Subject: Gear reducer for our gantry axes

Hello,

We build dispensing gantries and need an inline planetary gear reducer between each servo motor and its belt pulley, 1,500 a year. Speed ripple shows in the glue bead, so it must run smoothly. We would like to pay about €280 each, without the motor.

The ratio is 10:1, at up to 3,000 rpm in. The output must give 40 N m continuously for no more than 4.2 N m at the input, 72 N m at starts and stops, and 80 N m in an emergency. The shaft carries 1,000 N at its middle and 800 N along its axis, either way, both at once, for 20,000 hours at 100 rpm. Backlash at the output may be 10 arcmin at most.

The motor is a 750 W servo with an 80 mm square flange, a 70 mm pilot, four M5 screws on a 90 mm circle and a plain shaft of 19 mm, 40 mm long. Our fitters must be able to change it with hand tools and without opening the gear space.

On the machine's side, the plate has a 70 H7 bore for a pilot 15 mm long, and four M6 bolts on a 90 mm circle that come from the plate's side. The pulley needs a 19 h6 shaft, 30 mm long, with a 6 mm key to DIN 6885 and an M6 thread in its end. The tip stands 48.5 mm beyond the plate's rear face.

Nothing may stand outside the motor's 80 mm square. The motor's face may lie 95 mm at most behind the plate's rear face, and the reducer may weigh 2.5 kg, because the gantry carries it. The machines are hosed down, so we need IP65, in any position and with no regreasing.

We know you as a turning, milling and gear-hobbing shop. You have no gear shaper, and the price leaves no room for casting dies.

Regards,
Purchasing, gantry systems

**Design reasoning**

**Ten to one inside 80 mm**

The worst torque is 80 N m at the output, so 8 N m at the input, and the ring must be held against the difference, 72 N m. The motor's body pushes back with the other 8, so the output flange passes on all 80. The shaft's side load matters as much as the torque, because it acts outside the machine's plate.

The ratio comes first. Two stages would give a fatter sun. But one planet cage with its cheeks is 27.5 mm long here, and even with 4 mm cheeks a second one adds 20 mm. My single-stage layout puts the motor 84 mm behind the plate, and 104 would break the limit of 95. A second stage also adds parts and friction, against both the price and the 4.2 N m. So it is one stage.

A ring with 108 teeth and a sun with 12 give 1 + 108/12 = 10. At normal module 0.6 the ring's root circle is 66.8 mm, which leaves room for a bolted steel wall inside 80. Four planets would share the load better, but their centres would lie 25.8 mm apart and each is 30 mm across. Three leave 1.7 mm between tips.

Spur teeth would spare the sun any thrust. I choose a 10° helix for smoothness: the 11 mm face is just over one axial pitch (π × 0.6 / sin 10° = 10.9 mm), so one tooth takes over along its length before another lets go. The price is 193 N of thrust on the sun at 4 N m (1,094 N × tan 10°), either way. On each planet the two meshes' thrusts cancel and leave only a tilt.

Each sun mesh carries 4 N m / (3 × 3.66 mm) = 365 N. Spread over 11 × 0.6 mm, with a form factor of about 3, that is 170 MPa at the root. The flanks are the harder case. A shaft this thin winds up, and the planets tilt, so I order the honing with a different lead relief on each flank: 0.015 mm toward the motor on the one that leads anticlockwise as the motor sees it, 0.005 mm toward the output on the other. I estimate 1,100 MPa then, where case-hardened steel should bear about 1,300 for 20,000 hours. That still has to be tested. At the 72 N m of starts and stops it is 1,100 × √1.8 = 1,480 MPa, so I must ask the customer how many there are and work out the life.

Sun and planets are 16MnCr5, hobbed, case-hardened, ground where they fit or roll, and honed outside. The ring is 42CrMo4 turned from tempered tube. With no shaper, I slot its teeth on the lathe in the same chucking as both its centring bores. It is never quenched, so it stays round, and it goes out for nitriding. The slotting tool's straight flanks stray up to 0.015 mm from an involute. The low flank stress allows that, but smooth running may not, so the tool must be ground to the true form.

**Holding a side-loaded shaft**

The load acts 32.5 mm ahead of the front bearing's centre. Two 6205s side by side, 15 mm apart, would put 1,000 × 47.5/15 = 3.2 kN on the front one. Rated at 14 kN, it would last about 14,000 hours at 100 rpm even without thrust. A crossed-roller bearing would cope, but it eats into €280. So I straddle the planets with two catalogue ball bearings 34.5 mm apart. The rear 6810 takes 942 N and the front 6205 takes 1,942 N. With the 800 N of thrust the 6205 sees about 2.25 kN, good for about 40,000 hours; the 6810 makes about 50,000.

The 6205 is held both ways on both rings, and a picked shim takes up the slack at its outer ring. The 6810 slides in its bore and takes no thrust. Its 50 mm journal lies outside the planet pins, which saves the length of a separate journal and leaves 2.5 mm of steel outside each pin seat.

Carrier and shaft are one piece of 42CrMo4, turned from tempered bar, with three milled windows. The planets go in from the side, and hardened 100Cr6 pins of 8 mm follow from the rear. Each pin carries 40 N m / (3 × 18.28 mm) = 730 N, twice that in an emergency. Thirteen loose needles of 2.5 mm fill the gap between pin and planet and need no cage. Stamped spring-steel washers shut them in; at 9,000 a year a small blanking die is reasonable.

At 80 N m the key presses on its hub with 8.4 kN over 16 × 2.5 mm, 210 MPa, so the pulley's hub should be steel (C45 yields above 300).

**Motor on, grease in**

A keyed motor shaft would rattle at every reversal, and a coupling would add length. I clamp the shaft in a slit hub. One M5 screw at 9 N m pulls about 9 kN. It presses each jaw with roughly twice that, and friction of 0.12 at 9.5 mm radius holds about 40 N m against the 8 needed. A 4 mm key reaches the screw through a plugged hole in one flat.

The slit stops 0.5 mm short of the seal's land, so the clamp lies wholly outside the grease. Hub and clamp ring are turned 42CrMo4. The sun is separate, because I don't want a case-hardened collet. Its 10 mm shank is pressed through the hub's floor with 0.03 mm of interference, which holds about 20 N m, and retaining compound seals the joint. The sun's 6.2 mm neck sees 171 MPa of shear at 8 N m. Starts and stops reverse 154, or 185 with the fillets' notch effect, against about 300 in fatigue.

A 6906 carries the hub. At twice 193 N of equivalent load it lasts about 36,000 hours at 3,000 rpm. Two picked shims take out its axial float, which would otherwise turn into backlash through the helix. Seal and bearing are both 47 mm outside and share one bore. The input lip runs at 4.7 m/s, so that seal is fluoroelastomer; the slow output seal is nitrile. Both lips run on merely tempered steel, but handbooks ask for 45 HRC, and 55 above 4 m/s, so their tracks must still be hardened.

**Three housings, eight small screws**

Both end housings are 6061-T6. In steel the adapter alone would go from about 0.5 to 1.4 kg and break the mass limit. They are sawn from square bar, turned, milled and anodised, with no dies. Spigots of 69 mm centre them in the ring, each with a 1 mm O-ring squeezed by 20%.

The ring's wall at the spigots is 5.5 mm. An M4 clearance hole of 4.5 would leave 0.5 mm each side; M3 leaves 1.1. At 1.6 N m an M3 pulls 2.7 kN, so eight hold 8 × 2.7 kN × 0.12 × 37 mm = 96 N m by friction, against 80. Four would hold only 48. Two dowels back them up.

**Putting it together**

The front bearing, its shim and its circlip go into the output housing. Planets, packed with greased needles and washers, go into the carrier, and the carrier is pressed through the bearing. The ring is twisted on along its helix; dowels, rear bearing, adapter and screws follow. Then the hub with its sun is twisted into mesh and shimmed, and the input seal and clamp go in. The output seal goes on after that, over a tapered sleeve, because the shaft's shoulder is square; key and plug come last. About 15 g of grease stays in for life. There are no cables or hoses.

To change a motor, the fitter pulls the plug, slackens one screw and takes out four. The housing screws hide under the motor's flange, so they can't be mistaken for the motor's own.

**Against the brief**

- Ratio, motor and machine interfaces, 80 mm square: met, with 10:1; 70 mm recess, M5 on 90 and bore for 19 × 40; pilot of 70 × 15, M6 on 90 and shaft of 19 × 30 with 6 mm key and M6 thread, its tip at 48.5; 80 across.
- Motor face to plate: met, 84 mm against 95.
- Mass: met by estimate, 2.25 kg against 2.5; to be weighed.
- 40, 72 and 80 N m: the sun's neck, the clamp and the screws hold by calculation, and so does the key in a steel pulley. The sun's flank life is to be tested and depends on the honing and on the number of starts and stops.
- 4.2 N m for 40 N m out: this needs 95% efficiency; to be tested. Meshes, seals and bearings may take 0.2 N m, or 63 W at 3,000 rpm; their drag and the case's temperature must be worked out first.
- Shaft loads for 20,000 hours: met by calculation, at the 6205's 40,000.
- Backlash: 7.6 arcmin by calculation against 10. It needs honed flanks and planets picked in sets; to be tested.
- Smooth running: to be tested, with the ring's approximate flanks as the doubt until their tool is reground.
- IP65: to be tested, once the seals' tracks are hardened. The gear case seals by itself, but the clamp's room only does so if the motor is fitted on liquid sealant.
- Any position, no regreasing: the grease is sealed in; its life is to be tested.
- Motor change: met, though the motor's joint needs fresh sealant each time.
- Price: not costed. Bar stock, catalogue bearings, loose needles and a single stage serve it.

Two more limits go to the customer. The drive's torque limit must be set so that starts and stops put 72 N m on the output at most, and a hanging load needs a brake on the motor, because the gears can be driven backward.

design.py (build123d, millimetres) builds the pieces and their assembly, and ends with product, the parts list, where each made piece names the folder of its shop programs. Its other words: bodies: what moves as one, the first standing still; joins: how the copies of a body hold; joints: a tree, each at 0 in the pose drawn; couples: gears, screws, belts and cables; order: each copy with the way it comes from, and how far; show: about six seconds of the product at work; stands: false if it is held, hung or bolted down; mounted: what a wall, door or bench holds; planet: wheels on a carrier; carries: the load of its use; yearly: how many are made in a year; spec: the ratings, loads, sizes and flows of such a product; lead: screwed in along its way; tolerances: datums, sizes and fits that matter, by piece. Part 1 of 2:

FILE: design.py
"""Inline helical planetary servo reducer, 80 mm frame, 10:1.

The motor's shaft is clamped in a slit hub that carries the sun. Three planets roll in the fixed
ring, and their carrier is the output shaft. A station (..._AT) is a distance from the motor face.
Every piece is built along its own Z, which for most points toward the output.
"""

import math
from collections import namedtuple

from build123d import *


# Outside
FRAME = 80
ADAPTER_LENGTH = 43
BLEND_R = 10
RING_LENGTH = 30
FLANGE_THICK = 11
PILOT_D, PILOT_LENGTH = 70, 15  # h7
SHOULDER_D, SHOULDER_LENGTH = 24.5, 3.5
SHAFT_D, SHAFT_LENGTH = 19, 30  # h6
BREAK = 0.3  # lead-in on the pilot and the shaft
DEBURR = 0.1  # on the rims of the ring housing
GREY = "#bebeb4"  # satin anodising, nickel and oiled steel

# Fits, on the diameter, and lead-ins
SLIP = 0.02  # h7 or g6 in H7
SPIGOT_FIT = 0.015  # js7 in H7, a push fit; the bearings' bores are J7
SEAT = 0.01  # k5 in a bearing's bore
PRESS = 0.03  # u6 in H7
MOTOR_FIT = 0.01  # G7 round the motor's pilot and shaft
CHAMFER = 0.5
BORE_RAMP, O_RING_RAMP = (0.35, 1), (0.3, 0.8)  # radial and axial, about 20 degrees
LIP_RAMP = (1.4, 2.5)  # DIN 3760, for a shaft of 30
GAP = 0.5  # where two pieces must not touch

# Gears, in the normal section
MODULE, PRESSURE_ANGLE, HELIX = 0.6, 20, 10
SUN_TEETH, PLANET_TEETH = 12, 48
RING_TEETH = SUN_TEETH + 2 * PLANET_TEETH
RATIO = 1 + RING_TEETH / SUN_TEETH
SHIFT = 0.4  # plus on the sun, minus on planets and ring
THINNING = 0.015  # of every tooth; planets are picked in sets for 0.03 in a mesh: with the play of needles and input bearing, 7.6 arcmin at the output
LEAD_RELIEF = 0.005  # off both flanks of the sun, growing toward the motor's end, for its wind-up at rated torque; too fine to draw
TILT_RELIEF = 0.01  # for the planets' tilt: more off the flank that leads anticlockwise as the motor sees it, and less off the other
RING_ADDENDUM = 0.8  # modules; a full tooth would touch the planets' root fillets
PLANETS = 3
FACE_WIDTH = 11  # one axial pitch
OVERHANG = 0.25  # of sun and ring, beyond each side of the planets
CROSS_MODULE = MODULE / math.cos(math.radians(HELIX))
ORBIT_R = CROSS_MODULE * (SUN_TEETH + PLANET_TEETH) / 2
SUN_TIP_D = CROSS_MODULE * SUN_TEETH + 2 * MODULE * (1 + SHIFT)
PLANET_TIP_D = CROSS_MODULE * PLANET_TEETH + 2 * MODULE * (1 - SHIFT)
RING_TIP_D = CROSS_MODULE * RING_TEETH - 2 * MODULE * (RING_ADDENDUM + SHIFT)
RING_ROOT_D = CROSS_MODULE * RING_TEETH + 2 * MODULE * (1.25 - SHIFT)

# Bearings and seals as bore, outside, width
INPUT_BEARING = (30, 47, 9)  # 6906 of normal clearance, most of which its journal takes up; shimmed tight on both rings, so that it takes the sun's thrust either way
REAR_BEARING = (50, 65, 7)  # 6810, free to slide in its bore, so that it takes no thrust
FRONT_BEARING = (25, 52, 15)  # 6205, held both ways on both rings
INPUT_SEAL = (30, 47, 7)  # DIN 3760 AS
OUTPUT_SEAL = (25, 40, 5)  # type TC
TRACK_D = 24.9  # under the output seal, within the 25 h11 of DIN 3760; the front bearing passes over it without touching
NEEDLES, NEEDLE_D, NEEDLE_LENGTH = 13, 2.5, 9.8  # DIN 5402, a full complement
GREASE_WEB = 0.4  # between the needles, which are drawn as one with it
NEEDLE_PLAY = 0.005  # set by the needles' grade
O_RING_BORE, O_RING_CORD = 67, 1
O_GROOVE_D, O_GROOVE_WIDTH, O_GROOVE_LAND = 67.4, 1.4, 0.8

# Retaining rings, shims and washers
Clip = namedtuple("Clip", "groove_d groove_width thick wide lug eye")
CIRCLIP = Clip(49.5, 1.85, 1.75, 4.4, 6.4, 2.5)  # DIN 472, 47
OUTPUT_CIRCLIP = Clip(55, 2.15, 2, 4.7, 6.7, 2.5)  # DIN 472, 52
SHAFT_CIRCLIP = Clip(23.9, 1.3, 1.2, 3, 4.4, 2)  # DIN 471, 25
CLAMP_CIRCLIP = Clip(22, 1.3, 1.2, 2.9, 4.3, 2)  # DIN 471, 23
SNAP_GROOVE_D, SNAP_GROOVE_WIDTH, SNAP_THICK, SNAP_WIDE = 29, 1.6, 1.5, 2.3  # SW 30
SHIM_THICK = 0.5  # each is picked to drive its retaining rings against the far walls of their grooves
SHIM, HUB_SHIM = (42, 46.8), (30.2, 34)  # bore and outside
OUTPUT_SHIM = (42, 51.8)  # DIN 988, 42 x 52
WASHER_BORE, WASHER_D, WASHER_THICK = 8.3, 16, 1
WASHER_SEAT_D, WASHER_SEAT = 16.3, 0.5  # in each face of a planet
PLANET_END_PLAY = 0.2

# Motor face for an 80 mm, 750 W servo flange: a 70 G7 recess, M5 on 90, and a 19 G7 bore for a shaft of 40
RECESS_D, RECESS_DEPTH = 70 + MOTOR_FIT, 4.5
MOUNT_CIRCLE = 90
MOTOR_THREAD_DEPTH = 12
MOTOR_SHAFT_D, MOTOR_SHAFT_LENGTH = 19, 40
COLLET_BORE = MOTOR_SHAFT_D + MOTOR_FIT

# Threads with their ISO 4762 heads, and dowels (ISO 2338)
Screw = namedtuple("Screw", "d pitch head_d socket clearance")
M3, M5, M6 = Screw(3, 0.5, 5.5, 2.5, 3.3), Screw(5, 0.8, 8.5, 4, 5.5), Screw(6, 1, 10, 5, 6.6)
TAP_RUN_OUT = 3  # pitches, drilled beyond the tap's tip
SCREW_CIRCLE, SCREW_COUNTERBORE = 74.5, 6
SCREW_SPREAD = 7  # degrees to each side of a corner
HOUSING_SCREW_LENGTH, HOUSING_SCREW_GRIP = 50, 6
FLANGE_THREAD_DEPTH = 8
DOWEL_D, DOWEL_LENGTH = 3, 40
DOWEL_SLIP_D = 3.05  # in ring and adapter, which the spigots centre; the output housing holds the dowels in H7
DOWEL_DEPTH = (DOWEL_LENGTH - RING_LENGTH) / 2 + GAP
REAM_STOCK, REAM_RUN_OUT = 0.2, 0.6
DRILL_POINT = 140

# Housings, inside
SPIGOT_D, REAR_SPIGOT, FRONT_SPIGOT = 69, 11, 5.5
CLAMP_ROOM_D, CAGE_ROOM_D = 52, 56
ABUTMENT_D, SEAL_STOP_D, SEAL_STOP = 46, 36, 1
ACCESS_D, PLUG_SEAT_D = 7, 12  # a blade gets under the plug's head
PLUG_HEAD_D, PLUG_HEAD, PLUG_LENGTH, PLUG_BEAD_D = 10, 1.5, 8, 8.2

# Carrier and planet pins
CARRIER_D, FRONT_CHEEK_D, FRONT_SHOULDER_D = 54, 50, 31
NOSE_ROOM_D, SUN_ROOM_D = 24, 12
WINDOW_WIDTH, WINDOW_R = 33, 3.2
PIN_D, PIN_LENGTH, PIN_RAMP = 8, 26, (0.6, 1)  # h5
PIN_HEAD_D, PIN_HEAD, PIN_HEAD_RAMP = 8.52, 8, 0.7
FRONT_SEAT_D, REAR_SEAT_D, KNOCK_OUT_D = 7.96, 8.5, 4  # seats H8; the raceway passes the rear seat without touching
KEY_WIDTH, KEY_LENGTH, KEYSEAT_DEPTH = 6, 22, 3.5  # DIN 6885 A
KEYSEAT_WIDTH = KEY_WIDTH - 0.02  # P9
END_THREAD_DEPTH, END_HOLE_DEPTH, END_CONE_D = 16, 20, 8  # DIN 332 D M6 with a plain countersink
CARRIER_ANGLE = -30

# Input hub, clamp ring and sun
COLLET_D, COLLAR_D, COLLAR_WIDTH, NOSE_D, GROOVE_EDGE = 23, 33, 1.5, 22, 1.5
SLIT = 1.5
CLAMP_D, CLAMP_WIDTH = 42, 13
CLAMP_SCREW_OFFSET, CLAMP_SCREW_SEAT, CLAMP_SCREW_LENGTH, CLAMP_NOTCH = 15.5, 7, 16, 10
BALANCE_ANGLE, BALANCE_FLAT = 197, 18.4  # the flat's direction from the slit, and its distance from the axis
SHANK_D, SHANK_LENGTH, SUN_HEAD_D, SUN_HEAD, NECK_D, NECK_R = 10, 7.5, 13, 0.6, 6.2, 1.25

# Stations outside
RING_AT = ADAPTER_LENGTH
FLANGE_AT = RING_AT + RING_LENGTH
PILOT_AT = FLANGE_AT + FLANGE_THICK
SHOULDER_AT = PILOT_AT + PILOT_LENGTH
SHAFT_AT = SHOULDER_AT + SHOULDER_LENGTH
TIP_AT = SHAFT_AT + SHAFT_LENGTH

# Stations inside
HUB_AT = RECESS_DEPTH
CLAMP_AT = 7.5
INPUT_BEARING_AT = 31.5
GEARS_AT = 56
CAGE_END_AT = 71
CLAMP_GROOVE_AT = CLAMP_AT - CLAMP_CIRCLIP.groove_width
ACCESS_AT = CLAMP_AT + CLAMP_WIDTH / 2
LAND_AT = CLAMP_AT + CLAMP_WIDTH
COLLAR_AT = INPUT_BEARING_AT - COLLAR_WIDTH
SHIM_AT = INPUT_BEARING_AT - SHIM_THICK
OUTER_CIRCLIP_AT = SHIM_AT - CIRCLIP.thick
INNER_CIRCLIP_AT = INPUT_BEARING_AT + INPUT_BEARING[2]
CIRCLIP_GROOVES_AT = (OUTER_CIRCLIP_AT, INNER_CIRCLIP_AT + CIRCLIP.thick - CIRCLIP.groove_width)
SNAP_RING_AT = INNER_CIRCLIP_AT + SHIM_THICK
SNAP_GROOVE_AT = SNAP_RING_AT + SNAP_THICK - SNAP_GROOVE_WIDTH
NOSE_AT = SNAP_RING_AT + SNAP_THICK + GROOVE_EDGE
SUN_HEAD_AT = MOTOR_SHAFT_LENGTH + GAP
SHANK_AT = SUN_HEAD_AT + SUN_HEAD
NECK_AT = SHANK_AT + SHANK_LENGTH
TEETH_AT = GEARS_AT - OVERHANG
TEETH_END_AT = GEARS_AT + FACE_WIDTH + OVERHANG
REAR_O_RING_AT = RING_AT + O_GROOVE_LAND + O_GROOVE_WIDTH / 2
FRONT_O_RING_AT = FLANGE_AT - O_GROOVE_LAND - O_GROOVE_WIDTH / 2
ADAPTER_END_AT = RING_AT + REAR_SPIGOT
REAR_BEARING_AT = ADAPTER_END_AT - REAR_BEARING[2]
OUTPUT_SEAL_AT = SHOULDER_AT - OUTPUT_SEAL[2]
ABUTMENT_AT = OUTPUT_SEAL_AT - SEAL_STOP - GAP
FRONT_BEARING_AT = ABUTMENT_AT - FRONT_BEARING[2]
OUTPUT_SHIM_AT = FRONT_BEARING_AT - SHIM_THICK
OUTPUT_CIRCLIP_AT = OUTPUT_SHIM_AT - OUTPUT_CIRCLIP.thick
SHAFT_GROOVE_AT = ABUTMENT_AT + SHAFT_CIRCLIP.thick - SHAFT_CIRCLIP.groove_width
CHEEK_AT = REAR_BEARING_AT
CHEEK_END_AT = OUTPUT_CIRCLIP_AT - GAP
WINDOW_AT = GEARS_AT + FACE_WIDTH / 2
WINDOW_HEIGHT = FACE_WIDTH + 2 * (WASHER_THICK - WASHER_SEAT) + PLANET_END_PLAY
WASHERS_AT = (WINDOW_AT - WINDOW_HEIGHT / 2, WINDOW_AT + WINDOW_HEIGHT / 2 - WASHER_THICK)
NOSE_ROOM_END_AT = NECK_AT + 1
SUN_ROOM_END_AT = TEETH_END_AT + 1
KEY_AT = SHAFT_AT + SHAFT_LENGTH / 2
SCREW_SEAT_AT = FLANGE_AT + HOUSING_SCREW_GRIP - HOUSING_SCREW_LENGTH
DOWEL_AT = RING_AT + (RING_LENGTH - DOWEL_LENGTH) / 2

# Patterns
CORNER_ANGLES = (45, 135, 225, 315)
SCREW_ANGLES = [corner + side * SCREW_SPREAD for corner in CORNER_ANGLES for side in (-1, 1)]
DOWEL_ANGLES = (0, 180)
PLANET_ANGLES = [360 * k / PLANETS for k in range(PLANETS)]

# Ratings; both shaft loads together hold for 20,000 hours at 100 rpm of the output
RATED_NM, EMERGENCY_NM, INPUT_NM, RADIAL_N, AXIAL_N = 40, 80, 4.2, 1000, 800
# The drive's torque limit is set so that starts and stops put 72 N m on the output at most


def polar(radius, degrees):
    return radius * math.cos(math.radians(degrees)), radius * math.sin(math.radians(degrees))


def point_length(drill_d):
    return drill_d / 2 / math.tan(math.radians(DRILL_POINT / 2))


def contour(datum, *corners):
    """A turned contour as (diameter, z), with z from the station datum.

    A corner is (diameter, station), or (diameter, station, chamfer); a chamfer may be (radial, axial).
    The first and the last point say only where the end faces run.
    """
    points = []
    for before, (d, z, *cut), after in zip(corners, corners[1:], corners[2:]):
        if not cut:
            points.append((d, z - datum))
            continue
        radial, axial = cut[0] if isinstance(cut[0], tuple) else cut * 2
        for other_d, other_z, *_ in (before, after):
            if other_z == z:
                points.append((d + math.copysign(2 * radial, other_d - d), z - datum))
            else:
                points.append((d, z - datum + math.copysign(axial, other_z - z)))
    return points


def half_section(outside, bore=None):
    """The sketch between two contours, to revolve about Z; without a bore it reaches the axis."""
    bore = bore or [(0, outside[0][1]), (0, outside[-1][1])]
    with BuildSketch(Plane.XZ) as section:
        with BuildLine():
            Polyline([(d / 2, z) for d, z in outside + bore[::-1]], close=True)
        make_face()
    return section.sketch


def sleeve(d, length, edge):
    """The contour of a plain outside with both edges chamfered."""
    return contour(0, (0, 0), (d, 0, edge), (d, length, edge), (0, length))


def through_bore(d, length, edge):
    """The contour of a plain bore with both mouths chamfered."""
    return contour(0, (2 * d, 0), (d, 0, edge), (d, length, edge), (2 * d, length))


def band(bore, outside, start, width):
    """The section of a groove or a flat ring."""
    return half_section([(outside, start), (outside, start + width)], [(bore, start), (bore, start + width)])


def clip_groove(clip, seat_d, start):
    """The section of a circlip's groove, in a bore or on a shaft."""
    return band(*sorted((clip.groove_d, 2 * seat_d - clip.groove_d)), start, clip.groove_width)


def blind_hole(d, depth, drill_d, drill_depth, mouth_d, pointed=True):
    """A tapped or reamed hole down from z = 0, with its countersunk mouth and the drill's run-out."""
    floor = -drill_depth - (point_length(drill_d) if pointed else 0)
    wall = [(drill_d, -drill_depth), (drill_d, -depth), (d, -depth), (d, (d - mouth_d) / 2), (mouth_d, 0)]
    with BuildPart() as hole:
        revolve(half_section(wall, [(0, floor), (0, 0)]), Axis.Z)
    return hole.part


def dowel_hole(d):
    return blind_hole(d, DOWEL_DEPTH, DOWEL_D - REAM_STOCK, DOWEL_DEPTH + REAM_RUN_OUT, DOWEL_D + 2 * BREAK)


def tapped_hole(screw, depth, pointed=True):
    return blind_hole(screw.d, depth, screw.d - screw.pitch, depth + TAP_RUN_OUT * screw.pitch, screw.d + BREAK, pointed)


def screw_spots():
    return Locations([polar(SCREW_CIRCLE / 2, angle) for angle in SCREW_ANGLES])


def facing_motor(z):
    return Plane((0, 0, z), x_dir=(1, 0, 0), z_dir=(0, 0, -1))


# Involute teeth


def lead(teeth):
    return math.pi * CROSS_MODULE * teeth / math.tan(math.radians(HELIX))


def half_tooth(teeth, shift, thinning, radius):
    """Half the angle that a tooth fills at a radius, in degrees; below the base circle the flank is radial."""
    pitch_r = CROSS_MODULE * teeth / 2
    slope = math.tan(math.radians(PRESSURE_ANGLE))
    cross_angle = math.atan(slope / math.cos(math.radians(HELIX)))
    roll = math.acos(min(pitch_r * math.cos(cross_angle) / radius, 1))
    thickness = CROSS_MODULE * (math.pi / 2 + 2 * shift * slope) - thinning
    return math.degrees(thickness / (2 * pitch_r) + math.tan(cross_angle) - cross_angle - math.tan(roll) + roll)


def gear_outline(teeth, shift, thinning, root_r, flank_r, tip_r):
    """A gear's cross section with a tooth on +X: involute from flank_r to tip_r, and a round root."""
    radii = [flank_r + (tip_r - flank_r) * k / 4 for k in range(5)]
    halves = [half_tooth(teeth, shift, thinning, r) for r in radii]
    pitch = 360 / teeth
    with BuildSketch() as outline:
        with BuildLine():
            for middle in (pitch * k for k in range(teeth)):
                rising = [polar(r, middle - half) for r, half in zip(radii, halves)]
                falling = [polar(r, middle + half) for r, half in zip(radii, halves)]
                Spline(rising)
                ThreePointArc(rising[-1], polar(tip_r, middle), falling[-1])
                Spline(falling)
                ThreePointArc(falling[0], polar(root_r, middle + pitch / 2), polar(flank_r, middle + pitch - halves[0]))
        make_face()
    return outline.sketch


def helical(sketch, teeth, hand, start, end):
    """The sketch, as it lies at z = 0, carried along the helix from start to end; hand 1 is right."""
    rate = hand * 360 / lead(teeth)
    first = sketch.face().moved(Location((0, 0, start), rate * start))
    return Solid.extrude_linear_with_rotation(first, (0, 0, start), (0, 0, end - start), rate * (end - start))


def hobbed_gaps(teeth, shift, hand, start, end):
    """What the hob takes from a blank."""
    pitch_r = CROSS_MODULE * teeth / 2
    root_r, tip_r = pitch_r + MODULE * (shift - 1.25), pitch_r + MODULE * (shift + 1)
    with BuildSketch() as gaps:
        Circle(tip_r + MODULE)
        add(gear_outline(teeth, shift, THINNING, root_r, root_r + 0.35 * MODULE, tip_r + 0.1 * MODULE), mode=Mode.SUBTRACT)
    return helical(gaps.sketch, teeth, hand, start, end)


# Motor adapter: z = 0 is the motor face

BLEND_INSET = FRAME / 2 - BLEND_R
BLEND_END = math.sqrt((FRAME / 2) ** 2 - BLEND_INSET**2)
ADAPTER_SPIGOT = contour(0, (FRAME, RING_AT), (SPIGOT_D - SPIGOT_FIT, RING_AT), (SPIGOT_D - SPIGOT_FIT, ADAPTER_END_AT, BREAK), (0, ADAPTER_END_AT))
ADAPTER_BORE = contour(
    0,
    (FRAME, 0),
    (RECESS_D, 0, CHAMFER),
    (RECESS_D, RECESS_DEPTH),
    (CLAMP_ROOM_D, RECESS_DEPTH, CHAMFER),
    (CLAMP_ROOM_D, LAND_AT + GAP),
    (INPUT_BEARING[1], LAND_AT + GAP, BORE_RAMP),
    (INPUT_BEARING[1], REAR_BEARING_AT - GAP, BREAK),
    (REAR_BEARING[1], REAR_BEARING_AT - GAP),
    (REAR_BEARING[1], ADAPTER_END_AT, BREAK),
    (FRAME, ADAPTER_END_AT),
)


def blend_path(across):
    """Station and slope of the centre of a ball that rolls inside a flat and touches the ring housing's rim."""
    from_axis = math.hypot(BLEND_INSET, across)
    reach = FRAME / 2 - from_axis
    drop = math.sqrt(BLEND_R**2 - reach**2)
    slope = reach * across / from_axis / drop if across else math.sqrt(BLEND_R / BLEND_INSET)
    return ADAPTER_LENGTH - drop, slope


def blend_cove():
    """What the blend takes from half a flat: from a point at its middle to a full quarter round at the corner."""
    with BuildSketch() as cove_section:
        Rectangle(BLEND_R + 1, BLEND_R + 1, align=Align.MIN)
        Circle(BLEND_R, mode=Mode.SUBTRACT)
    sections = []
    for across in (BLEND_END * k / 8 for k in range(9)):
        station, slope = blend_path(across)
        sections.append(Plane((BLEND_INSET, across, station), x_dir=(1, 0, 0), z_dir=(0, -1, slope)) * cove_section.face())
    with BuildPart() as cove:
        loft(sections)
        extrude(sections[-1], FRAME / 2 - BLEND_END + 1, dir=(0, 1, 0))
    return cove.part


def make_motor_adapter():
    cove, motor_thread, dowel_seat = blend_cove(), tapped_hole(M5, MOTOR_THREAD_DEPTH), dowel_hole(DOWEL_SLIP_D)
    with BuildPart() as adapter:
        with BuildSketch():
            Rectangle(FRAME, FRAME)
        extrude(amount=ADAPTER_LENGTH)
        for half in (cove, cove.mirror(Plane.XZ)):
            for flat in range(4):
                add(half.rotate(Axis.Z, 90 * flat), mode=Mode.SUBTRACT)
        # Spigot with its O-ring groove
        revolve(half_section(ADAPTER_SPIGOT), Axis.Z)
        revolve(band(O_GROOVE_D, SPIGOT_D, REAR_O_RING_AT - O_GROOVE_WIDTH / 2, O_GROOVE_WIDTH), Axis.Z, mode=Mode.SUBTRACT)
        # Motor recess, room for the clamp, one bore for seal and input bearing, and the rear bearing's seat
        revolve(half_section(ADAPTER_BORE), Axis.Z, mode=Mode.SUBTRACT)
        for station in CIRCLIP_GROOVES_AT:
            revolve(clip_groove(CIRCLIP, INPUT_BEARING[1], station), Axis.Z, mode=Mode.SUBTRACT)
        # Motor threads, housing screws and dowels
        with Locations(facing_motor(0)):
            with PolarLocations(MOUNT_CIRCLE / 2, 4, CORNER_ANGLES[0]):
                add(motor_thread, mode=Mode.SUBTRACT)
            with screw_spots():
                CounterBoreHole(M3.clearance / 2, SCREW_COUNTERBORE / 2, SCREW_SEAT_AT)
        with Locations((0, 0, RING_AT)), PolarLocations(SCREW_CIRCLE / 2, len(DOWEL_ANGLES)):
            add(dowel_seat, mode=Mode.SUBTRACT)
        # Access to the clamp screw, from the top
        with Locations(Plane((CLAMP_SCREW_OFFSET, FRAME / 2, ACCESS_AT), z_dir=(0, 1, 0))):
            CounterBoreHole(ACCESS_D / 2, PLUG_SEAT_D / 2, PLUG_HEAD, FRAME / 2 - CLAMP_SCREW_SEAT)
    return adapter.part


# Ring housing: z = 0 is its face on the adapter

RING_OUTSIDE = sleeve(FRAME, RING_LENGTH, DEBURR)
RING_BORE = contour(
    RING_AT,
    (FRAME, RING_AT),
    (SPIGOT_D, RING_AT, O_RING_RAMP),
    (SPIGOT_D, TEETH_AT),
    (RING_TIP_D, TEETH_AT),
    (RING_TIP_D, TEETH_END_AT, BREAK),
    (SPIGOT_D, TEETH_END_AT),
    (SPIGOT_D, FLANGE_AT, O_RING_RAMP),
    (FRAME, FLANGE_AT),
)


def make_ring_housing():
    # The gaps of an internal gear are the teeth of an external one; a tooth stands on +X where the planets begin
    outline = gear_outline(RING_TEETH, -SHIFT, -THINNING, RING_TIP_D / 2 - 0.2, RING_TIP_D / 2 - 0.1, RING_ROOT_D / 2)
    gaps = helical(outline.rotate(Axis.Z, 180 / RING_TEETH), RING_TEETH, -1, -OVERHANG - GAP, FACE_WIDTH + OVERHANG + GAP)
    with BuildPart() as ring:
        revolve(half_section(RING_OUTSIDE, RING_BORE), Axis.Z)
        # Housing screws and dowels pass through the wall
        with screw_spots():
            Hole(M3.clearance / 2)
        with Locations(facing_motor(0)), PolarLocations(SCREW_CIRCLE / 2, len(DOWEL_ANGLES)):
            CounterSinkHole(DOWEL_SLIP_D / 2, DOWEL_D / 2 + BREAK, counter_sink_angle=90)
        # Left-handed teeth
        with Locations((0, 0, GEARS_AT - RING_AT)):
            add(gaps, mode=Mode.SUBTRACT)
    return ring.part


# Output housing: z = 0 is the flange's face on the ring

FRONT_SPIGOT_AT = FLANGE_AT - FRONT_SPIGOT
OUTPUT_SPIGOT = contour(FLANGE_AT, (0, FRONT_SPIGOT_AT), (SPIGOT_D - SPIGOT_FIT, FRONT_SPIGOT_AT, BREAK), (SPIGOT_D - SPIGOT_FIT, FLANGE_AT), (FRAME, FLANGE_AT))
OUTPUT_PILOT = contour(FLANGE_AT, (FRAME, PILOT_AT), (PILOT_D - SLIP, PILOT_AT), (PILOT_D - SLIP, SHOULDER_AT, BREAK), (0, SHOULDER_AT))
OUTPUT_BORE = contour(
    FLANGE_AT,
    (FRAME, FRONT_SPIGOT_AT),
    (CAGE_ROOM_D, FRONT_SPIGOT_AT, CHAMFER),
    (CAGE_ROOM_D, CAGE_END_AT + GAP),
    (FRONT_BEARING[1], CAGE_END_AT + GAP, CHAMFER),
    (FRONT_BEARING[1], ABUTMENT_AT),
    (ABUTMENT_D, ABUTMENT_AT),
    (ABUTMENT_D, ABUTMENT_AT + GAP),
    (SEAL_STOP_D, ABUTMENT_AT + GAP),
    (SEAL_STOP_D, OUTPUT_SEAL_AT),
    (OUTPUT_SEAL[1], OUTPUT_SEAL_AT),
    (OUTPUT_SEAL[1], SHOULDER_AT, BORE_RAMP),
    (FRAME, SHOULDER_AT),
)


def make_output_housing():
    screw_thread, dowel_seat = tapped_hole(M3, FLANGE_THREAD_DEPTH, pointed=False), dowel_hole(DOWEL_D)
    with BuildPart() as housing:
        with BuildSketch():
            Rectangle(FRAME, FRAME)
        extrude(amount=FLANGE_THICK)
        revolve(half_section(OUTPUT_PILOT), Axis.Z)
        # Spigot with its O-ring groove, bearing seat and seal seat
        revolve(half_section(OUTPUT_SPIGOT), Axis.Z)
        groove_z = FRONT_O_RING_AT - O_GROOVE_WIDTH / 2 - FLANGE_AT
        revolve(band(O_GROOVE_D, SPIGOT_D, groove_z, O_GROOVE_WIDTH), Axis.Z, mode=Mode.SUBTRACT)
        revolve(half_section(OUTPUT_BORE), Axis.Z, mode=Mode.SUBTRACT)
        revolve(clip_groove(OUTPUT_CIRCLIP, FRONT_BEARING[1], OUTPUT_CIRCLIP_AT - FLANGE_AT), Axis.Z, mode=Mode.SUBTRACT)
        # M6 threads right through the flange, for bolts from the machine's side
        with Locations((0, 0, FLANGE_THICK)), PolarLocations(MOUNT_CIRCLE / 2, 4, CORNER_ANGLES[0]):
            CounterSinkHole(M6.d / 2, M6.d / 2 + BREAK, counter_sink_angle=90)
        # Blind threads for the housing screws, and dowels
        with Locations(facing_motor(0)):
            with screw_spots():
                add(screw_thread, mode=Mode.SUBTRACT)
            with PolarLocations(SCREW_CIRCLE / 2, len(DOWEL_ANGLES)):
                add(dowel_seat, mode=Mode.SUBTRACT)
    return housing.part


# Carrier and output shaft in one piece: z = 0 is the back of the rear cheek

CARRIER_OUTSIDE = contour(
    CHEEK_AT,
    (0, CHEEK_AT),
    (REAR_BEARING[0] + SEAT, CHEEK_AT, BREAK),
    (REAR_BEARING[0] + SEAT, CHEEK_AT + REAR_BEARING[2]),
    (CARRIER_D, CHEEK_AT + REAR_BEARING[2], BREAK),
    (CARRIER_D, CAGE_END_AT, CHAMFER),
    (FRONT_CHEEK_D, CAGE_END_AT),
    (FRONT_CHEEK_D, CHEEK_END_AT, CHAMFER),
    (FRONT_SHOULDER_D, CHEEK_END_AT),
    (FRONT_SHOULDER_D, FRONT_BEARING_AT),
    (FRONT_BEARING[0] + SEAT, FRONT_BEARING_AT),
    (FRONT_BEARING[0] + SEAT, SHAFT_GROOVE_AT - CHAMFER),
    (TRACK_D, SHAFT_GROOVE_AT),
    (TRACK_D, SHOULDER_AT - CHAMFER),
    (SHOULDER_D, SHOULDER_AT),
    (SHOULDER_D, SHAFT_AT, BREAK),
    (SHAFT_D - SEAT, SHAFT_AT),
    (SHAFT_D - SEAT, TIP_AT, BREAK),
    (0, TIP_AT),
)
CARRIER_BORE = contour(
    CHEEK_AT,
    (CARRIER_D, CHEEK_AT),
    (NOSE_ROOM_D, CHEEK_AT, BREAK),
    (NOSE_ROOM_D, NOSE_ROOM_END_AT),
    (SUN_ROOM_D, NOSE_ROOM_END_AT),
    (SUN_ROOM_D, SUN_ROOM_END_AT),
    (0, SUN_ROOM_END_AT),
)
PIN_BORE_D = PIN_D - REAM_STOCK
PIN_SEAT = contour(
    CHEEK_AT,
    (CARRIER_D, CHEEK_AT),
    (REAR_SEAT_D, CHEEK_AT, BREAK),
    (REAR_SEAT_D, WINDOW_AT),
    (FRONT_SEAT_D, WINDOW_AT),
    (FRONT_SEAT_D, CHEEK_AT + PIN_LENGTH - REAM_RUN_OUT),
    (PIN_BORE_D, CHEEK_AT + PIN_LENGTH - REAM_RUN_OUT),
    (PIN_BORE_D, CHEEK_AT + PIN_LENGTH),
    (KNOCK_OUT_D, CHEEK_AT + PIN_LENGTH),
    (KNOCK_OUT_D, CHEEK_END_AT),
    (0, CHEEK_END_AT),
)


def make_carrier():
    end_thread = blind_hole(M6.d, END_THREAD_DEPTH, M6.d - M6.pitch, END_HOLE_DEPTH, END_CONE_D)
    with BuildPart() as pin_seat:
        revolve(half_section(PIN_SEAT), Axis.Z)
    with BuildPart() as carrier:
        revolve(half_section(CARRIER_OUTSIDE), Axis.Z)
        revolve(clip_groove(SHAFT_CIRCLIP, FRONT_BEARING[0], SHAFT_GROOVE_AT - CHEEK_AT), Axis.Z, mode=Mode.SUBTRACT)
        # Room for the hub's nose and the sun
        revolve(half_section(CARRIER_BORE), Axis.Z, mode=Mode.SUBTRACT)
        # Three windows leave two cheeks and three webs
        for angle in PLANET_ANGLES:
            with BuildSketch(Plane.YZ.rotated((0, 0, angle))):
                with Locations((0, WINDOW_AT - CHEEK_AT)):
                    RectangleRounded(WINDOW_WIDTH, WINDOW_HEIGHT, WINDOW_R)
            extrude(amount=CARRIER_D / 2, mode=Mode.SUBTRACT)
        # The pins' seats lie inside the rear journal; each ends in a floor that stops its pin, with a hole to drive it out by
        with PolarLocations(ORBIT_R, PLANETS):
            add(pin_seat.part, mode=Mode.SUBTRACT)
        # Keyseat and end thread
        with BuildSketch(Plane.YZ.offset(SHAFT_D / 2)):
            with Locations((0, KEY_AT - CHEEK_AT)):
                SlotOverall(KEY_LENGTH, KEYSEAT_WIDTH, rotation=90)
        extrude(amount=-KEYSEAT_DEPTH, mode=Mode.SUBTRACT)
        with Locations((0, 0, TIP_AT - CHEEK_AT)):
            add(end_thread, mode=Mode.SUBTRACT)
    return carrier.part


# Sun, planets, pins and washers: z = 0 of the gears is where the planets begin

SUN_BLANK = contour(
    GEARS_AT,
    (0, SUN_HEAD_AT),
    (SUN_HEAD_D, SUN_HEAD_AT),
    (SUN_HEAD_D, SHANK_AT),
    (SHANK_D + PRESS, SHANK_AT),
    (SHANK_D + PRESS, NECK_AT, BREAK),
    (NECK_D, NECK_AT),
    (NECK_D, TEETH_AT),
    (SUN_TIP_D, TEETH_AT),
    (SUN_TIP_D, TEETH_END_AT, BREAK),
    (0, TEETH_END_AT),
)
RACEWAY_D = PIN_D + 2 * NEEDLE_D + NEEDLE_PLAY
PLANET_BLANK = sleeve(PLANET_TIP_D, FACE_WIDTH, BREAK)
PLANET_BORE = contour(
    0,
    (PLANET_TIP_D, 0),
    (WASHER_SEAT_D, 0),
    (WASHER_SEAT_D, WASHER_SEAT),
    (RACEWAY_D, WASHER_SEAT, BREAK),
    (RACEWAY_D, FACE_WIDTH - WASHER_SEAT, BREAK),
    (WASHER_SEAT_D, FACE_WIDTH - WASHER_SEAT),
    (WASHER_SEAT_D, FACE_WIDTH),
    (PLANET_TIP_D, FACE_WIDTH),
)
PIN_OUTSIDE = contour(0, (0, 0), (PIN_HEAD_D, 0, BREAK), (PIN_HEAD_D, PIN_HEAD - PIN_HEAD_RAMP), (PIN_D, PIN_HEAD), (PIN_D, PIN_LENGTH, PIN_RAMP), (0, PIN_LENGTH))


def make_sun():
    """It is pressed through the hub's floor up to its head. The neck lies just under the root, so that the hob runs out, and is rounded at both ends."""
    gaps = hobbed_gaps(SUN_TEETH, SHIFT, 1, -OVERHANG - NECK_R, FACE_WIDTH + OVERHANG + GAP)
    with BuildPart() as sun:
        revolve(half_section(SUN_BLANK), Axis.Z)
        fillet(sun.edges().filter_by(GeomType.CIRCLE).group_by(SortBy.RADIUS)[0], NECK_R)
        add(gaps, mode=Mode.SUBTRACT)
    return sun.part


def make_planet():
    gaps = hobbed_gaps(PLANET_TEETH, -SHIFT, -1, -GAP, FACE_WIDTH + GAP)
    with BuildPart() as planet:
        revolve(half_section(PLANET_BLANK, PLANET_BORE), Axis.Z)
        add(gaps, mode=Mode.SUBTRACT)
    return planet.part


def make_planet_pin():
    with BuildPart() as pin:
        revolve(half_section(PIN_OUTSIDE), Axis.Z)
    return pin.part


def flat_ring(bore, outside, thick):
    with BuildPart() as ring:
        with BuildSketch():
            Circle(outside / 2)
            Circle(bore / 2, mode=Mode.SUBTRACT)
        extrude(amount=thick)
    return ring.part


def make_thrust_washer():
    return flat_ring(WASHER_BORE, WASHER_D, WASHER_THICK)


def make_shim():
    return flat_ring(*SHIM, SHIM_THICK)


def make_hub_shim():
    return flat_ring(*HUB_SHIM, SHIM_THICK)


# Input hub and clamp ring: z = 0 is the end toward the motor

SLIT_DEPTH = LAND_AT - GAP - HUB_AT
HUB_OUTSIDE = contour(
    HUB_AT,
    (0, HUB_AT),
    (COLLET_D - SLIP, HUB_AT, CHAMFER),
    (COLLET_D - SLIP, LAND_AT),
    (INPUT_SEAL[0], LAND_AT, LIP_RAMP),
    (INPUT_SEAL[0], COLLAR_AT),
    (COLLAR_D, COLLAR_AT),
    (COLLAR_D, INPUT_BEARING_AT),
    (INPUT_BEARING[0] + SEAT, INPUT_BEARING_AT),
    (INPUT_BEARING[0] + SEAT, NOSE_AT, BREAK),
    (NOSE_D, NOSE_AT),
    (NOSE_D, NECK_AT, CHAMFER),
    (0, NECK_AT),
)
HUB_BORE = contour(
    HUB_AT,
    (COLLAR_D, HUB_AT),
    (COLLET_BORE, HUB_AT, CHAMFER),
    (COLLET_BORE, SHANK_AT),
    (SHANK_D, SHANK_AT, BREAK),
    (SHANK_D, NECK_AT),
    (COLLAR_D, NECK_AT),
)
CLAMP_OUTSIDE = sleeve(CLAMP_D, CLAMP_WIDTH, CHAMFER)
CLAMP_BORE = through_bore(COLLET_D, CLAMP_WIDTH, CHAMFER)


def make_input_hub():
    with BuildPart() as hub:
        revolve(half_section(HUB_OUTSIDE, HUB_BORE), Axis.Z)
        revolve(band(SNAP_GROOVE_D, COLLAR_D, SNAP_GROOVE_AT - HUB_AT, SNAP_GROOVE_WIDTH), Axis.Z, mode=Mode.SUBTRACT)
        # A circlip keeps the slack clamp ring under the access hole
        revolve(clip_groove(CLAMP_CIRCLIP, COLLET_D, CLAMP_GROOVE_AT - HUB_AT), Axis.Z, mode=Mode.SUBTRACT)
        # The slit makes two jaws of the collet, and ends short of the seal's land
        with BuildSketch():
            Rectangle(COLLAR_D, SLIT)
        extrude(amount=SLIT_DEPTH, mode=Mode.SUBTRACT)
    return hub.part


def make_clamp_ring():
    seat = Plane((CLAMP_SCREW_OFFSET, CLAMP_SCREW_SEAT, CLAMP_WIDTH / 2), x_dir=(1, 0, 0), z_dir=(0, 1, 0))
    with BuildPart() as clamp:
        revolve(half_section(CLAMP_OUTSIDE, CLAMP_BORE), Axis.Z)
        # An open notch takes the screw's head
        with BuildSketch(seat):
            with Locations((CLAMP_NOTCH / 2, 0)):
                SlotCenterToCenter(CLAMP_NOTCH, CLAMP_NOTCH)
        extrude(amount=CLAMP_D / 2, mode=Mode.SUBTRACT)
        # Clearance down to the slit, thread beyond it
        with Locations(seat):
            CounterBoreHole(M5.d / 2, M5.clearance / 2, CLAMP_SCREW_SEAT)
        with BuildSketch():
            Rectangle(CLAMP_D, SLIT, align=(Align.MIN, Align.CENTER))
        extrude(amount=CLAMP_WIDTH, mode=Mode.SUBTRACT)
        # A flat opposite notch and slit balances the ring with its screw
        with BuildSketch():
            with PolarLocations(BALANCE_FLAT, 1, BALANCE_ANGLE):
                Rectangle(CLAMP_D / 2, CLAMP_D, align=(Align.MIN, Align.CENTER))
        extrude(amount=CLAMP_WIDTH, mode=Mode.SUBTRACT)
    return clamp.part


# Bought pieces, to their catalogue sizes


def inner_land(bore, outside):
    return bore + 0.32 * (outside - bore)


def ball_row(bore, outside, width, play=0):
    """The room that the balls sweep."""
    with BuildPart() as row:
        with Locations((0, 0, width / 2)):
            Torus((bore + outside) / 4, (outside - bore) / 8 + play)
    return row.part


def make_inner_ring(bore, outside, width):
    land, raceway = inner_land(bore, outside), ball_row(bore, outside, width, 0.05)
    with BuildPart() as ring:
        revolve(half_section([(land, 0), (land, width)], through_bore(bore, width, BREAK)), Axis.Z)
        add(raceway, mode=Mode.SUBTRACT)
    return ring.part


def make_outer_ring(bore, outside, width):
    """It takes in the balls and their shields, which lie a little below its faces."""
    inside, shield_d, balls = inner_land(bore, outside) + 0.1, bore + 0.7 * (outside - bore), ball_row(bore, outside, width)
    with BuildPart() as ring:
        revolve(half_section(sleeve(outside, width, BREAK), [(inside, 0), (inside, width)]), Axis.Z)
        add(balls)
        for start in (0, width - BREAK):
            revolve(band(bore, shield_d, start, BREAK), Axis.Z, mode=Mode.SUBTRACT)
    return ring.part


def make_needle_set():
    """The needles of one planet in their grease, about their middle."""
    pitch_d = (PIN_D + RACEWAY_D) / 2
    with BuildPart() as needles:
        revolve(band(pitch_d - GREASE_WEB, pitch_d + GREASE_WEB, -NEEDLE_LENGTH / 2, NEEDLE_LENGTH), Axis.Z)
        with PolarLocations(pitch_d / 2, NEEDLES):
            Cylinder(NEEDLE_D / 2, NEEDLE_LENGTH)
    return needles.part


def make_lip_seal(bore, outside, width):
    """z = 0 is the side toward the grease. Both lips are smaller than the shaft, and a garter spring backs the main one."""
    case, r, lip = 1.3, bore / 2, 0.15
    with BuildPart() as seal:
        with BuildSketch(Plane.XZ):
            with BuildLine():
                Polyline(
                    (outside / 2 - BREAK, 0), (outside / 2, 1), (outside / 2, width - BREAK), (outside / 2 - BREAK, width),
                    (r + 1, width), (r - lip, width - 1.1), (r - lip, width - 1.4), (r + 1, width - 2),
                    (r - lip, 2.1), (r - lip, 1.8), (r + 0.8, 0.8), (r + 2.2, 0.8), (r + 2, width - 2.5),
                    (r + 3, width - case), (outside / 2 - case, width - case), (outside / 2 - case, 0),
                    close=True,
                )
            make_face()
            with Locations((r + 2.3, 2)):
                Circle(0.8)
        revolve(axis=Axis.Z)
    return seal.part


def make_o_ring():
    with BuildPart() as ring:
        Torus((O_RING_BORE + O_RING_CORD) / 2, O_RING_CORD / 2)
    return ring.part


def make_circlip(clip, on_shaft=False):
    """DIN 472 or 471 as it sits in its groove: widest at the back, with two eyes at the opening."""
    r, way, taper = clip.groove_d / 2, 1 if on_shaft else -1, clip.wide / 4
    eye_r = r + way * 0.6 * clip.lug
    eye_angle = math.degrees(0.9 * clip.lug / eye_r)
    edges = [((0, 0), r), ((-way * taper, 0), r + way * (clip.wide - taper))][::-way]
    with BuildPart() as ring:
        with BuildSketch():
            for (centre, radius), mode in zip(edges, (Mode.ADD, Mode.SUBTRACT)):
                with Locations(centre):
                    Circle(radius, mode=mode)
            with Locations([polar(eye_r, side * eye_angle) for side in (1, -1)]):
                Circle(0.4 * clip.lug)
                Circle(clip.eye / 2, mode=Mode.SUBTRACT)
            Polygon((0, 0), polar(2 * r, -eye_angle / 2), polar(2 * r, eye_angle / 2), align=None, mode=Mode.SUBTRACT)
        extrude(amount=clip.thick)
    return ring.part


def make_output_shim():
    return flat_ring(*OUTPUT_SHIM, SHIM_THICK)


def make_snap_ring():
    with BuildPart() as ring:
        revolve(band(SNAP_GROOVE_D, SNAP_GROOVE_D + 2 * SNAP_WIDE, 0, SNAP_THICK), Axis.Z, revolution_arc=345)
    return ring.part


def make_cap_screw(size, length):
    tip = 0.75 * size.pitch
    outside = contour(0, (0, -length), (size.d, -length, tip), (size.d, 0), (size.head_d, 0), (size.head_d, size.d, size.pitch / 2), (0, size.d))
    with BuildPart() as screw:
        revolve(half_section(outside), Axis.Z)
        with BuildSketch(Plane.XY.offset(size.d)):
            RegularPolygon(size.socket / 2, 6, major_radius=False)
        extrude(amount=-0.55 * size.d, mode=Mode.SUBTRACT)
    return screw.part


def make_dowel():
    with BuildPart() as dowel:
        revolve(half_section(sleeve(DOWEL_D, DOWEL_LENGTH, DOWEL_D / 10)), Axis.Z)
    return dowel.part


def make_key():
    with BuildPart() as key:
        with BuildSketch():
            SlotOverall(KEY_LENGTH, KEY_WIDTH)
        extrude(amount=KEY_WIDTH)
        chamfer(key.edges().filter_by(Plane.XY), BREAK)
    return key.part


def make_access_plug():
    """z = 0 is its top, flush with the flat. Two beads on the stem are larger than the hole."""
    stem_d, bead_r = ACCESS_D - 0.2, 0.9
    outside = contour(0, (0, -PLUG_LENGTH), (stem_d, -PLUG_LENGTH, CHAMFER), (stem_d, -PLUG_HEAD), (PLUG_HEAD_D, -PLUG_HEAD), (PLUG_HEAD_D, 0, BREAK), (0, 0))
    with BuildPart() as plug:
        revolve(half_section(outside), Axis.Z)
        with Locations((0, 0, -0.45 * PLUG_LENGTH), (0, 0, -0.75 * PLUG_LENGTH)):
            Torus(PLUG_BEAD_D / 2 - bead_r, bead_r)
    return plug.part


# Places: the axis runs along +x, and the square flanges lie on the floor

AXIS = Plane((0, 0, FRAME / 2), x_dir=(0, 1, 0), z_dir=(1, 0, 0)).location
ORBIT_ANGLES = [CARRIER_ANGLE + angle for angle in PLANET_ANGLES]
REVERSED = Rot(180, 0, 0)
UPWARD = Rot(-90, 0, 0)
FORWARD, BACKWARD, UP = [1, 0, 0], [-1, 0, 0], [0, 0, 1]


def at(station, angle=0, radius=0):
    return AXIS * Rot(0, 0, angle) * Pos(radius, 0, station)


def spot(station, angle=0, radius=0):
    return list(at(station, angle, radius).position)


def outward(angle):
    return [0, *polar(1, angle)]


def fit(d, z, size, centre=(0, 0), **more):
    """The tolerance of a round face, in its piece's coordinates."""
    return {"at": [*centre, z], "d": d, "size": size, **more}

if __name__ == "__main__":
    planet, needles, pin, washer = make_planet(), make_needle_set(), make_planet_pin(), make_thrust_washer()
    o_ring, circlip, dowel, housing_screw = make_o_ring(), make_circlip(CIRCLIP), make_dowel(), make_cap_screw(M3, HOUSING_SCREW_LENGTH)
    gap_to_sun = Rot(0, 0, 180 / PLANET_TEETH)
    assembly = Compound(children=[
        at(FLANGE_AT) * make_output_housing(),  # Output housing-1
        at(RING_AT) * make_ring_housing(),  # Ring housing-1
        at(0) * make_motor_adapter(),  # Motor adapter-1
        *[at(DOWEL_AT, angle, SCREW_CIRCLE / 2) * dowel for angle in DOWEL_ANGLES],  # Dowel
        *[at(SCREW_SEAT_AT, angle, SCREW_CIRCLE / 2) * REVERSED * housing_screw for angle in SCREW_ANGLES],  # Housing screw
        *[at(station) * o_ring for station in (FRONT_O_RING_AT, REAR_O_RING_AT)],  # O-ring
        *[at(station) * circlip for station in (INNER_CIRCLIP_AT, OUTER_CIRCLIP_AT)],  # Circlip
        at(SHIM_AT) * make_shim(),  # Shim-1
        at(OUTPUT_CIRCLIP_AT) * make_circlip(OUTPUT_CIRCLIP),  # Output circlip-1
        at(OUTPUT_SHIM_AT) * make_output_shim(),  # Output shim-1
        at(OUTPUT_SEAL_AT) * make_lip_seal(TRACK_D, *OUTPUT_SEAL[1:]),  # Output seal-1
        at(OUTER_CIRCLIP_AT) * REVERSED * make_lip_seal(*INPUT_SEAL),  # Input seal-1
        at(ACCESS_AT) * Pos(CLAMP_SCREW_OFFSET, FRAME / 2) * UPWARD * make_access_plug(),  # Access plug-1
        at(FRONT_BEARING_AT) * make_outer_ring(*FRONT_BEARING),  # Front bearing outer ring-1
        at(FRONT_BEARING_AT) * make_inner_ring(*FRONT_BEARING),  # Front bearing inner ring-1
        at(REAR_BEARING_AT) * make_outer_ring(*REAR_BEARING),  # Rear bearing outer ring-1
        at(REAR_BEARING_AT) * make_inner_ring(*REAR_BEARING),  # Rear bearing inner ring-1
        at(INPUT_BEARING_AT) * make_outer_ring(*INPUT_BEARING),  # Input bearing outer ring-1
        at(INPUT_BEARING_AT) * make_inner_ring(*INPUT_BEARING),  # Input bearing inner ring-1
        at(CHEEK_AT, CARRIER_ANGLE) * make_carrier(),  # Carrier-1
        at(ABUTMENT_AT) * make_circlip(SHAFT_CIRCLIP, on_shaft=True),  # Shaft circlip-1
        at(KEY_AT, CARRIER_ANGLE, SHAFT_D / 2 - KEYSEAT_DEPTH) * Rot(0, 90, 0) * make_key(),  # Key-1
        *[at(CHEEK_AT, angle, ORBIT_R) * pin for angle in ORBIT_ANGLES],  # Planet pin
        *[at(station, angle, ORBIT_R) * washer for angle in ORBIT_ANGLES for station in WASHERS_AT],  # Thrust washer
        *[at(GEARS_AT, angle, ORBIT_R) * gap_to_sun * planet for angle in ORBIT_ANGLES],  # Planet
        *[at(WINDOW_AT, angle, ORBIT_R) * needles for angle in ORBIT_ANGLES],  # Needle set
        at(GEARS_AT) * make_sun(),  # Sun-1
        at(HUB_AT) * make_input_hub(),  # Input hub-1
        at(INNER_CIRCLIP_AT) * make_hub_shim(),  # Hub shim-1
        at(SNAP_RING_AT) * make_snap_ring(),  # Snap ring-1
        at(CLAMP_GROOVE_AT) * make_circlip(CLAMP_CIRCLIP, on_shaft=True),  # Clamp circlip-1
        at(CLAMP_AT) * make_clamp_ring(),  # Clamp ring-1
        at(ACCESS_AT) * Pos(CLAMP_SCREW_OFFSET, CLAMP_SCREW_SEAT) * UPWARD * make_cap_screw(M5, CLAMP_SCREW_LENGTH),  # Clamp screw-1
    ])

NUMBERS = range(1, PLANETS + 1)
BEARING_6906 = "ball bearing 6906-2Z, 30 x 47 x 9"
BEARING_6810 = "ball bearing 6810-2Z, 50 x 65 x 7"
SPIGOT_JS7, PILOT_H7, SHAFT_H6, RECESS_G7, COLLET_G7 = [0, 0.03], [-0.01, 0.02], [-0.003, 0.01], [0, 0.03], [-0.003, 0.018]  # on the sizes as drawn
PIN_SPOTS, PIN_POSITION = [polar(ORBIT_R, angle) for angle in PLANET_ANGLES], 0.02
SPRING_RING = {"material": "spring steel", "finish": "blackened steel", "flexible": True}

# The reducer is passive and is sold without a motor: it has no drive, cable, board or brake.
# About 15 g of synthetic grease is sealed in for life
product = {
    "name": "Inline helical planetary servo reducer, 80 mm frame, 10:1",
    "yearly": 1500,
    "pieces": {
        "Motor adapter": {"folder": "motor_adapter", "material": "aluminium 6061-T6", "finish": f"{GREY} anodised aluminium"},
        # Cut from tempered stock and never quenched; its teeth are sent out to be nitrided, and bear their 310 MPa even without
        "Ring housing": {"folder": "ring_housing", "material": "alloy steel 42CrMo4", "finish": f"{GREY} nickel"},
        "Output housing": {"folder": "output_housing", "material": "aluminium 6061-T6", "finish": f"{GREY} anodised aluminium"},
        "Carrier": {"folder": "carrier", "material": "alloy steel 42CrMo4", "finish": f"{GREY} steel"},
        "Sun": {"folder": "sun", "material": "case-hardening steel 16MnCr5", "finish": "steel"},
        "Planet": {"folder": "planet", "material": "case-hardening steel 16MnCr5", "finish": "steel"},
        "Planet pin": {"folder": "planet_pin", "material": "bearing steel 100Cr6", "finish": "steel"},
        "Thrust washer": {"folder": "thrust_washer", "material": "spring steel", "finish": "steel"},
        "Input hub": {"folder": "input_hub", "material": "alloy steel 42CrMo4", "finish": "steel"},
        "Clamp ring": {"folder": "clamp_ring", "material": "alloy steel 42CrMo4", "finish": "blackened steel"},
        # Each shim is one of a set from 0.3 to 0.7
        "Shim": {"folder": "shim", "material": "spring steel", "finish": "steel"},
        "Hub shim": {"folder": "hub_shim", "material": "spring steel", "finish": "steel"},
        "Output shim": {"bought": "shim ring DIN 988 42 x 52 x 0.5", "material": "spring steel", "finish": "steel", "grams": 2.9},
        "Front bearing outer ring": {"bought": "BEARING 6205"},
        "Front bearing inner ring": {"bought": "BEARING 6205"},
        "Rear bearing outer ring": {"bought": BEARING_6810, "material": "steel", "finish": "steel", "grams": 32},
        "Rear bearing inner ring": {"bought": BEARING_6810, "material": "steel", "finish": "steel", "grams": 20},
        "Input bearing outer ring": {"bought": BEARING_6906, "material": "steel", "finish": "steel", "grams": 32},
        "Input bearing inner ring": {"bought": BEARING_6906, "material": "steel", "finish": "steel", "grams": 17},
        "Needle set": {"bought": f"needle roller bearing, full complement: {NEEDLES} rollers DIN 5402 {NEEDLE_D} x {NEEDLE_LENGTH} G2", "material": "steel", "finish": "steel", "grams": 4.9},
        # Both lip seals are sold 0.25 larger than their bores, and drawn as fitted
        "Output seal": {"bought": "shaft lip seal TC 25 x 40 x 5 NBR", "material": "rubber NBR", "finish": "#1d3a6b rubber", "grams": 6},
        "Input seal": {"bought": "shaft lip seal DIN 3760 AS 30 x 47 x 7 FKM", "material": "rubber FKM", "finish": "#5a3524 rubber", "grams": 12},
        "O-ring": {"bought": f"ORING {O_RING_BORE}x{O_RING_CORD}", "material": "rubber NBR"},
        "Circlip": {"bought": "circlip DIN 472 47 x 1.75", "grams": 7, **SPRING_RING},
        "Output circlip": {"bought": "circlip DIN 472 52 x 2", "grams": 8, **SPRING_RING},
        "Shaft circlip": {"bought": "circlip DIN 471 25 x 1.2", "grams": 1.9, **SPRING_RING},
        "Clamp circlip": {"bought": "circlip DIN 471 23 x 1.2", "grams": 1.6, **SPRING_RING},
        "Snap ring": {"bought": "snap ring SW 30 for a shaft", "grams": 2.5, **SPRING_RING},
        # Class 12.9 with thread locker: 1.6 N m on the housing screws and 9 N m on the clamp screw
        "Housing screw": {"bought": f"ISO4762 M{M3.d}x{HOUSING_SCREW_LENGTH}", "finish": "blackened steel"},
        "Clamp screw": {"bought": f"ISO4762 M{M5.d}x{CLAMP_SCREW_LENGTH}", "finish": "blackened steel"},
        "Dowel": {"bought": f"ISO2338 {DOWEL_D}x{DOWEL_LENGTH}"},
        "Key": {"bought": "parallel key DIN 6885 A 6 x 6 x 22", "material": "steel C45", "finish": "steel", "grams": 6},
        "Access plug": {"bought": "push-in sealing plug for a 7 mm hole", "material": "rubber NBR", "finish": "black rubber", "grams": 0.4},
    },
    "bodies": {
        "housing": ["Output housing-1", "Ring housing-1", "Motor adapter-1"],
        "input": ["Input hub-1", "Sun-1", "Input bearing inner ring-1", "Hub shim-1", "Snap ring-1", "Clamp ring-1", "Clamp screw-1", "Clamp circlip-1"],
        "carrier": [
            "Carrier-1", "Key-1", "Front bearing inner ring-1", "Rear bearing inner ring-1", "Shaft circlip-1",
            *[f"Planet pin-{n}" for n in NUMBERS],
            *[f"Thrust washer-{n + 1}" for n in range(2 * PLANETS)],
        ],
        **{f"planet {n}": [f"Planet-{n}", f"Needle set-{n}"] for n in NUMBERS},
    },
    "joins": [
        ["Sun-1", "Input hub-1", "press"],  # it holds 20 N m by its fit alone; a retaining compound adds to that and seals the hub's floor
        ["Input bearing inner ring-1", "Input hub-1", "press"],
        ["Snap ring-1", "Input hub-1", "snap"],
        ["Clamp circlip-1", "Input hub-1", "snap"],
        ["Clamp ring-1", "Input hub-1", "clamp"],  # snug until a motor's shaft is in the collet, and then drawn tight
        ["Front bearing inner ring-1", "Carrier-1", "press"],
        ["Rear bearing inner ring-1", "Carrier-1", "press"],
        ["Shaft circlip-1", "Carrier-1", "snap"],
        ["Key-1", "Carrier-1", "press"],  # h9 in P9, a tap fit: the driven hub keeps the key in
        *[[f"Planet pin-{n}", "Carrier-1", "press"] for n in NUMBERS],  # in both cheeks, with a retaining compound under the head
        *[[f"Circlip-{n}", "Motor adapter-1", "snap"] for n in (1, 2)],
        ["Output circlip-1", "Output housing-1", "snap"],
        ["Input seal-1", "Motor adapter-1", "press"],
        ["Output seal-1", "Output housing-1", "press"],
        ["Access plug-1", "Motor adapter-1", "press"],
    ],
    "joints": [
        {"name": "input", "type": "hinge", "on": "housing", "moves": "input", "at": spot(INPUT_BEARING_AT + INPUT_BEARING[2] / 2), "axis": FORWARD},
        {"name": "output", "type": "hinge", "on": "housing", "moves": "carrier", "at": spot(FRONT_BEARING_AT + FRONT_BEARING[2] / 2), "axis": FORWARD},
        *[
            {"name": f"planet {n}", "type": "hinge", "on": "carrier", "moves": f"planet {n}", "at": spot(WINDOW_AT, angle, ORBIT_R), "axis": FORWARD}
            for n, angle in zip(NUMBERS, ORBIT_ANGLES)
        ],
    ],
    "couples": [
        {"follows": "output", "drive": "input", "ratio": 1 / RATIO, "between": ["Planet-1", "Sun-1"], "planet": True},
        *[
            {"follows": f"planet {n}", "drive": "output", "ratio": -RING_TEETH / PLANET_TEETH, "between": [f"Planet-{n}", "Ring housing-1"], "planet": True}
            for n in NUMBERS
        ],
    ],
    # The ring and the hub are turned as their teeth slide into mesh
    "order": [
        {"put": ["Output housing-1"]},
        {"put": ["Front bearing inner ring-1", "Front bearing outer ring-1"], "from": BACKWARD, "travel": 30},
        {"put": ["Output shim-1"], "from": BACKWARD, "travel": 15},
        {"put": ["Output circlip-1"], "from": BACKWARD, "travel": 15},
        {"put": ["O-ring-1"], "from": BACKWARD, "travel": 10},
        # A planet goes into its window as one pack: the needles go in greased round a dummy pin, which is drawn once the greased washers shut them in
        *[
            {"group": f"planet {n}", "steps": [
                {"put": [f"Planet-{n}"]},
                {"put": [f"Needle set-{n}"], "from": BACKWARD, "travel": 15},
                {"put": [f"Thrust washer-{2 * n - 1}"], "from": BACKWARD, "travel": 5},
                {"put": [f"Thrust washer-{2 * n}"], "from": FORWARD, "travel": 5},
            ]}
            for n in NUMBERS
        ],
        {"group": "carrier", "steps": [
            {"put": ["Carrier-1"]},
            *[
                step
                for n, angle in zip(NUMBERS, ORBIT_ANGLES)
                for step in (
                    {"put": [f"@planet {n}"], "from": outward(angle), "travel": 30},
                    {"put": [f"Planet pin-{n}"], "from": BACKWARD, "travel": 30},
                )
            ],
        ]},
        # A tube through the seal's bore backs the front bearing's inner ring while the carrier is pressed in
        {"put": ["@carrier"], "from": BACKWARD, "travel": 70},
        {"put": ["Shaft circlip-1"], "from": FORWARD, "travel": 45},
        {"put": ["Ring housing-1"], "from": BACKWARD, "travel": 35, "lead": -lead(RING_TEETH), "at": spot(0)},
        {"put": ["Dowel-1", "Dowel-2"], "from": BACKWARD, "travel": 45},
        {"put": ["Rear bearing inner ring-1", "Rear bearing outer ring-1"], "from": BACKWARD, "travel": 20},
        {"group": "adapter", "steps": [
            {"put": ["Motor adapter-1"]},
            {"put": ["Circlip-1"], "from": FORWARD, "travel": 18},
            {"put": ["O-ring-2"], "from": FORWARD, "travel": 15},
        ]},
        {"put": ["@adapter"], "from": BACKWARD, "travel": 20},
        {"put": [f"Housing screw-{n + 1}" for n in range(len(SCREW_ANGLES))], "from": BACKWARD, "travel": 85},
        {"group": "input", "steps": [
            {"put": ["Input hub-1"]},
            {"put": ["Sun-1"], "from": BACKWARD, "travel": 70},
            {"put": ["Input bearing inner ring-1", "Input bearing outer ring-1"], "from": FORWARD, "travel": 45},
            {"put": ["Hub shim-1"], "from": FORWARD, "travel": 35},
            {"put": ["Snap ring-1"], "from": FORWARD, "travel": 35},
        ]},
        {"put": ["@input"], "from": BACKWARD, "travel": 72, "lead": lead(SUN_TEETH), "at": spot(0)},
        {"put": ["Shim-1"], "from": BACKWARD, "travel": 35},
        {"put": ["Circlip-2"], "from": BACKWARD, "travel": 35},
        {"put": ["Input seal-1"], "from": BACKWARD, "travel": 35},
        {"group": "clamp", "steps": [{"put": ["Clamp ring-1"]}, {"put": ["Clamp screw-1"], "from": UP, "travel": 35}]},
        {"put": ["@clamp"], "from": BACKWARD, "travel": 25},
        {"put": ["Clamp circlip-1"], "from": BACKWARD, "travel": 12},
        # A tapered fitting sleeve takes the seal's lips over the keyseat and the square shoulder
        {"put": ["Output seal-1"], "from": FORWARD, "travel": 45},
        {"put": ["Key-1"], "from": outward(CARRIER_ANGLE), "travel": 10},
        {"put": ["Access plug-1"], "from": UP, "travel": 12},
    ],
    "show": [
        {"move": {"input": 360 * RATIO}, "seconds": 4, "steady": True},
        {"move": {"input": 180 * RATIO}, "seconds": 2},
    ],
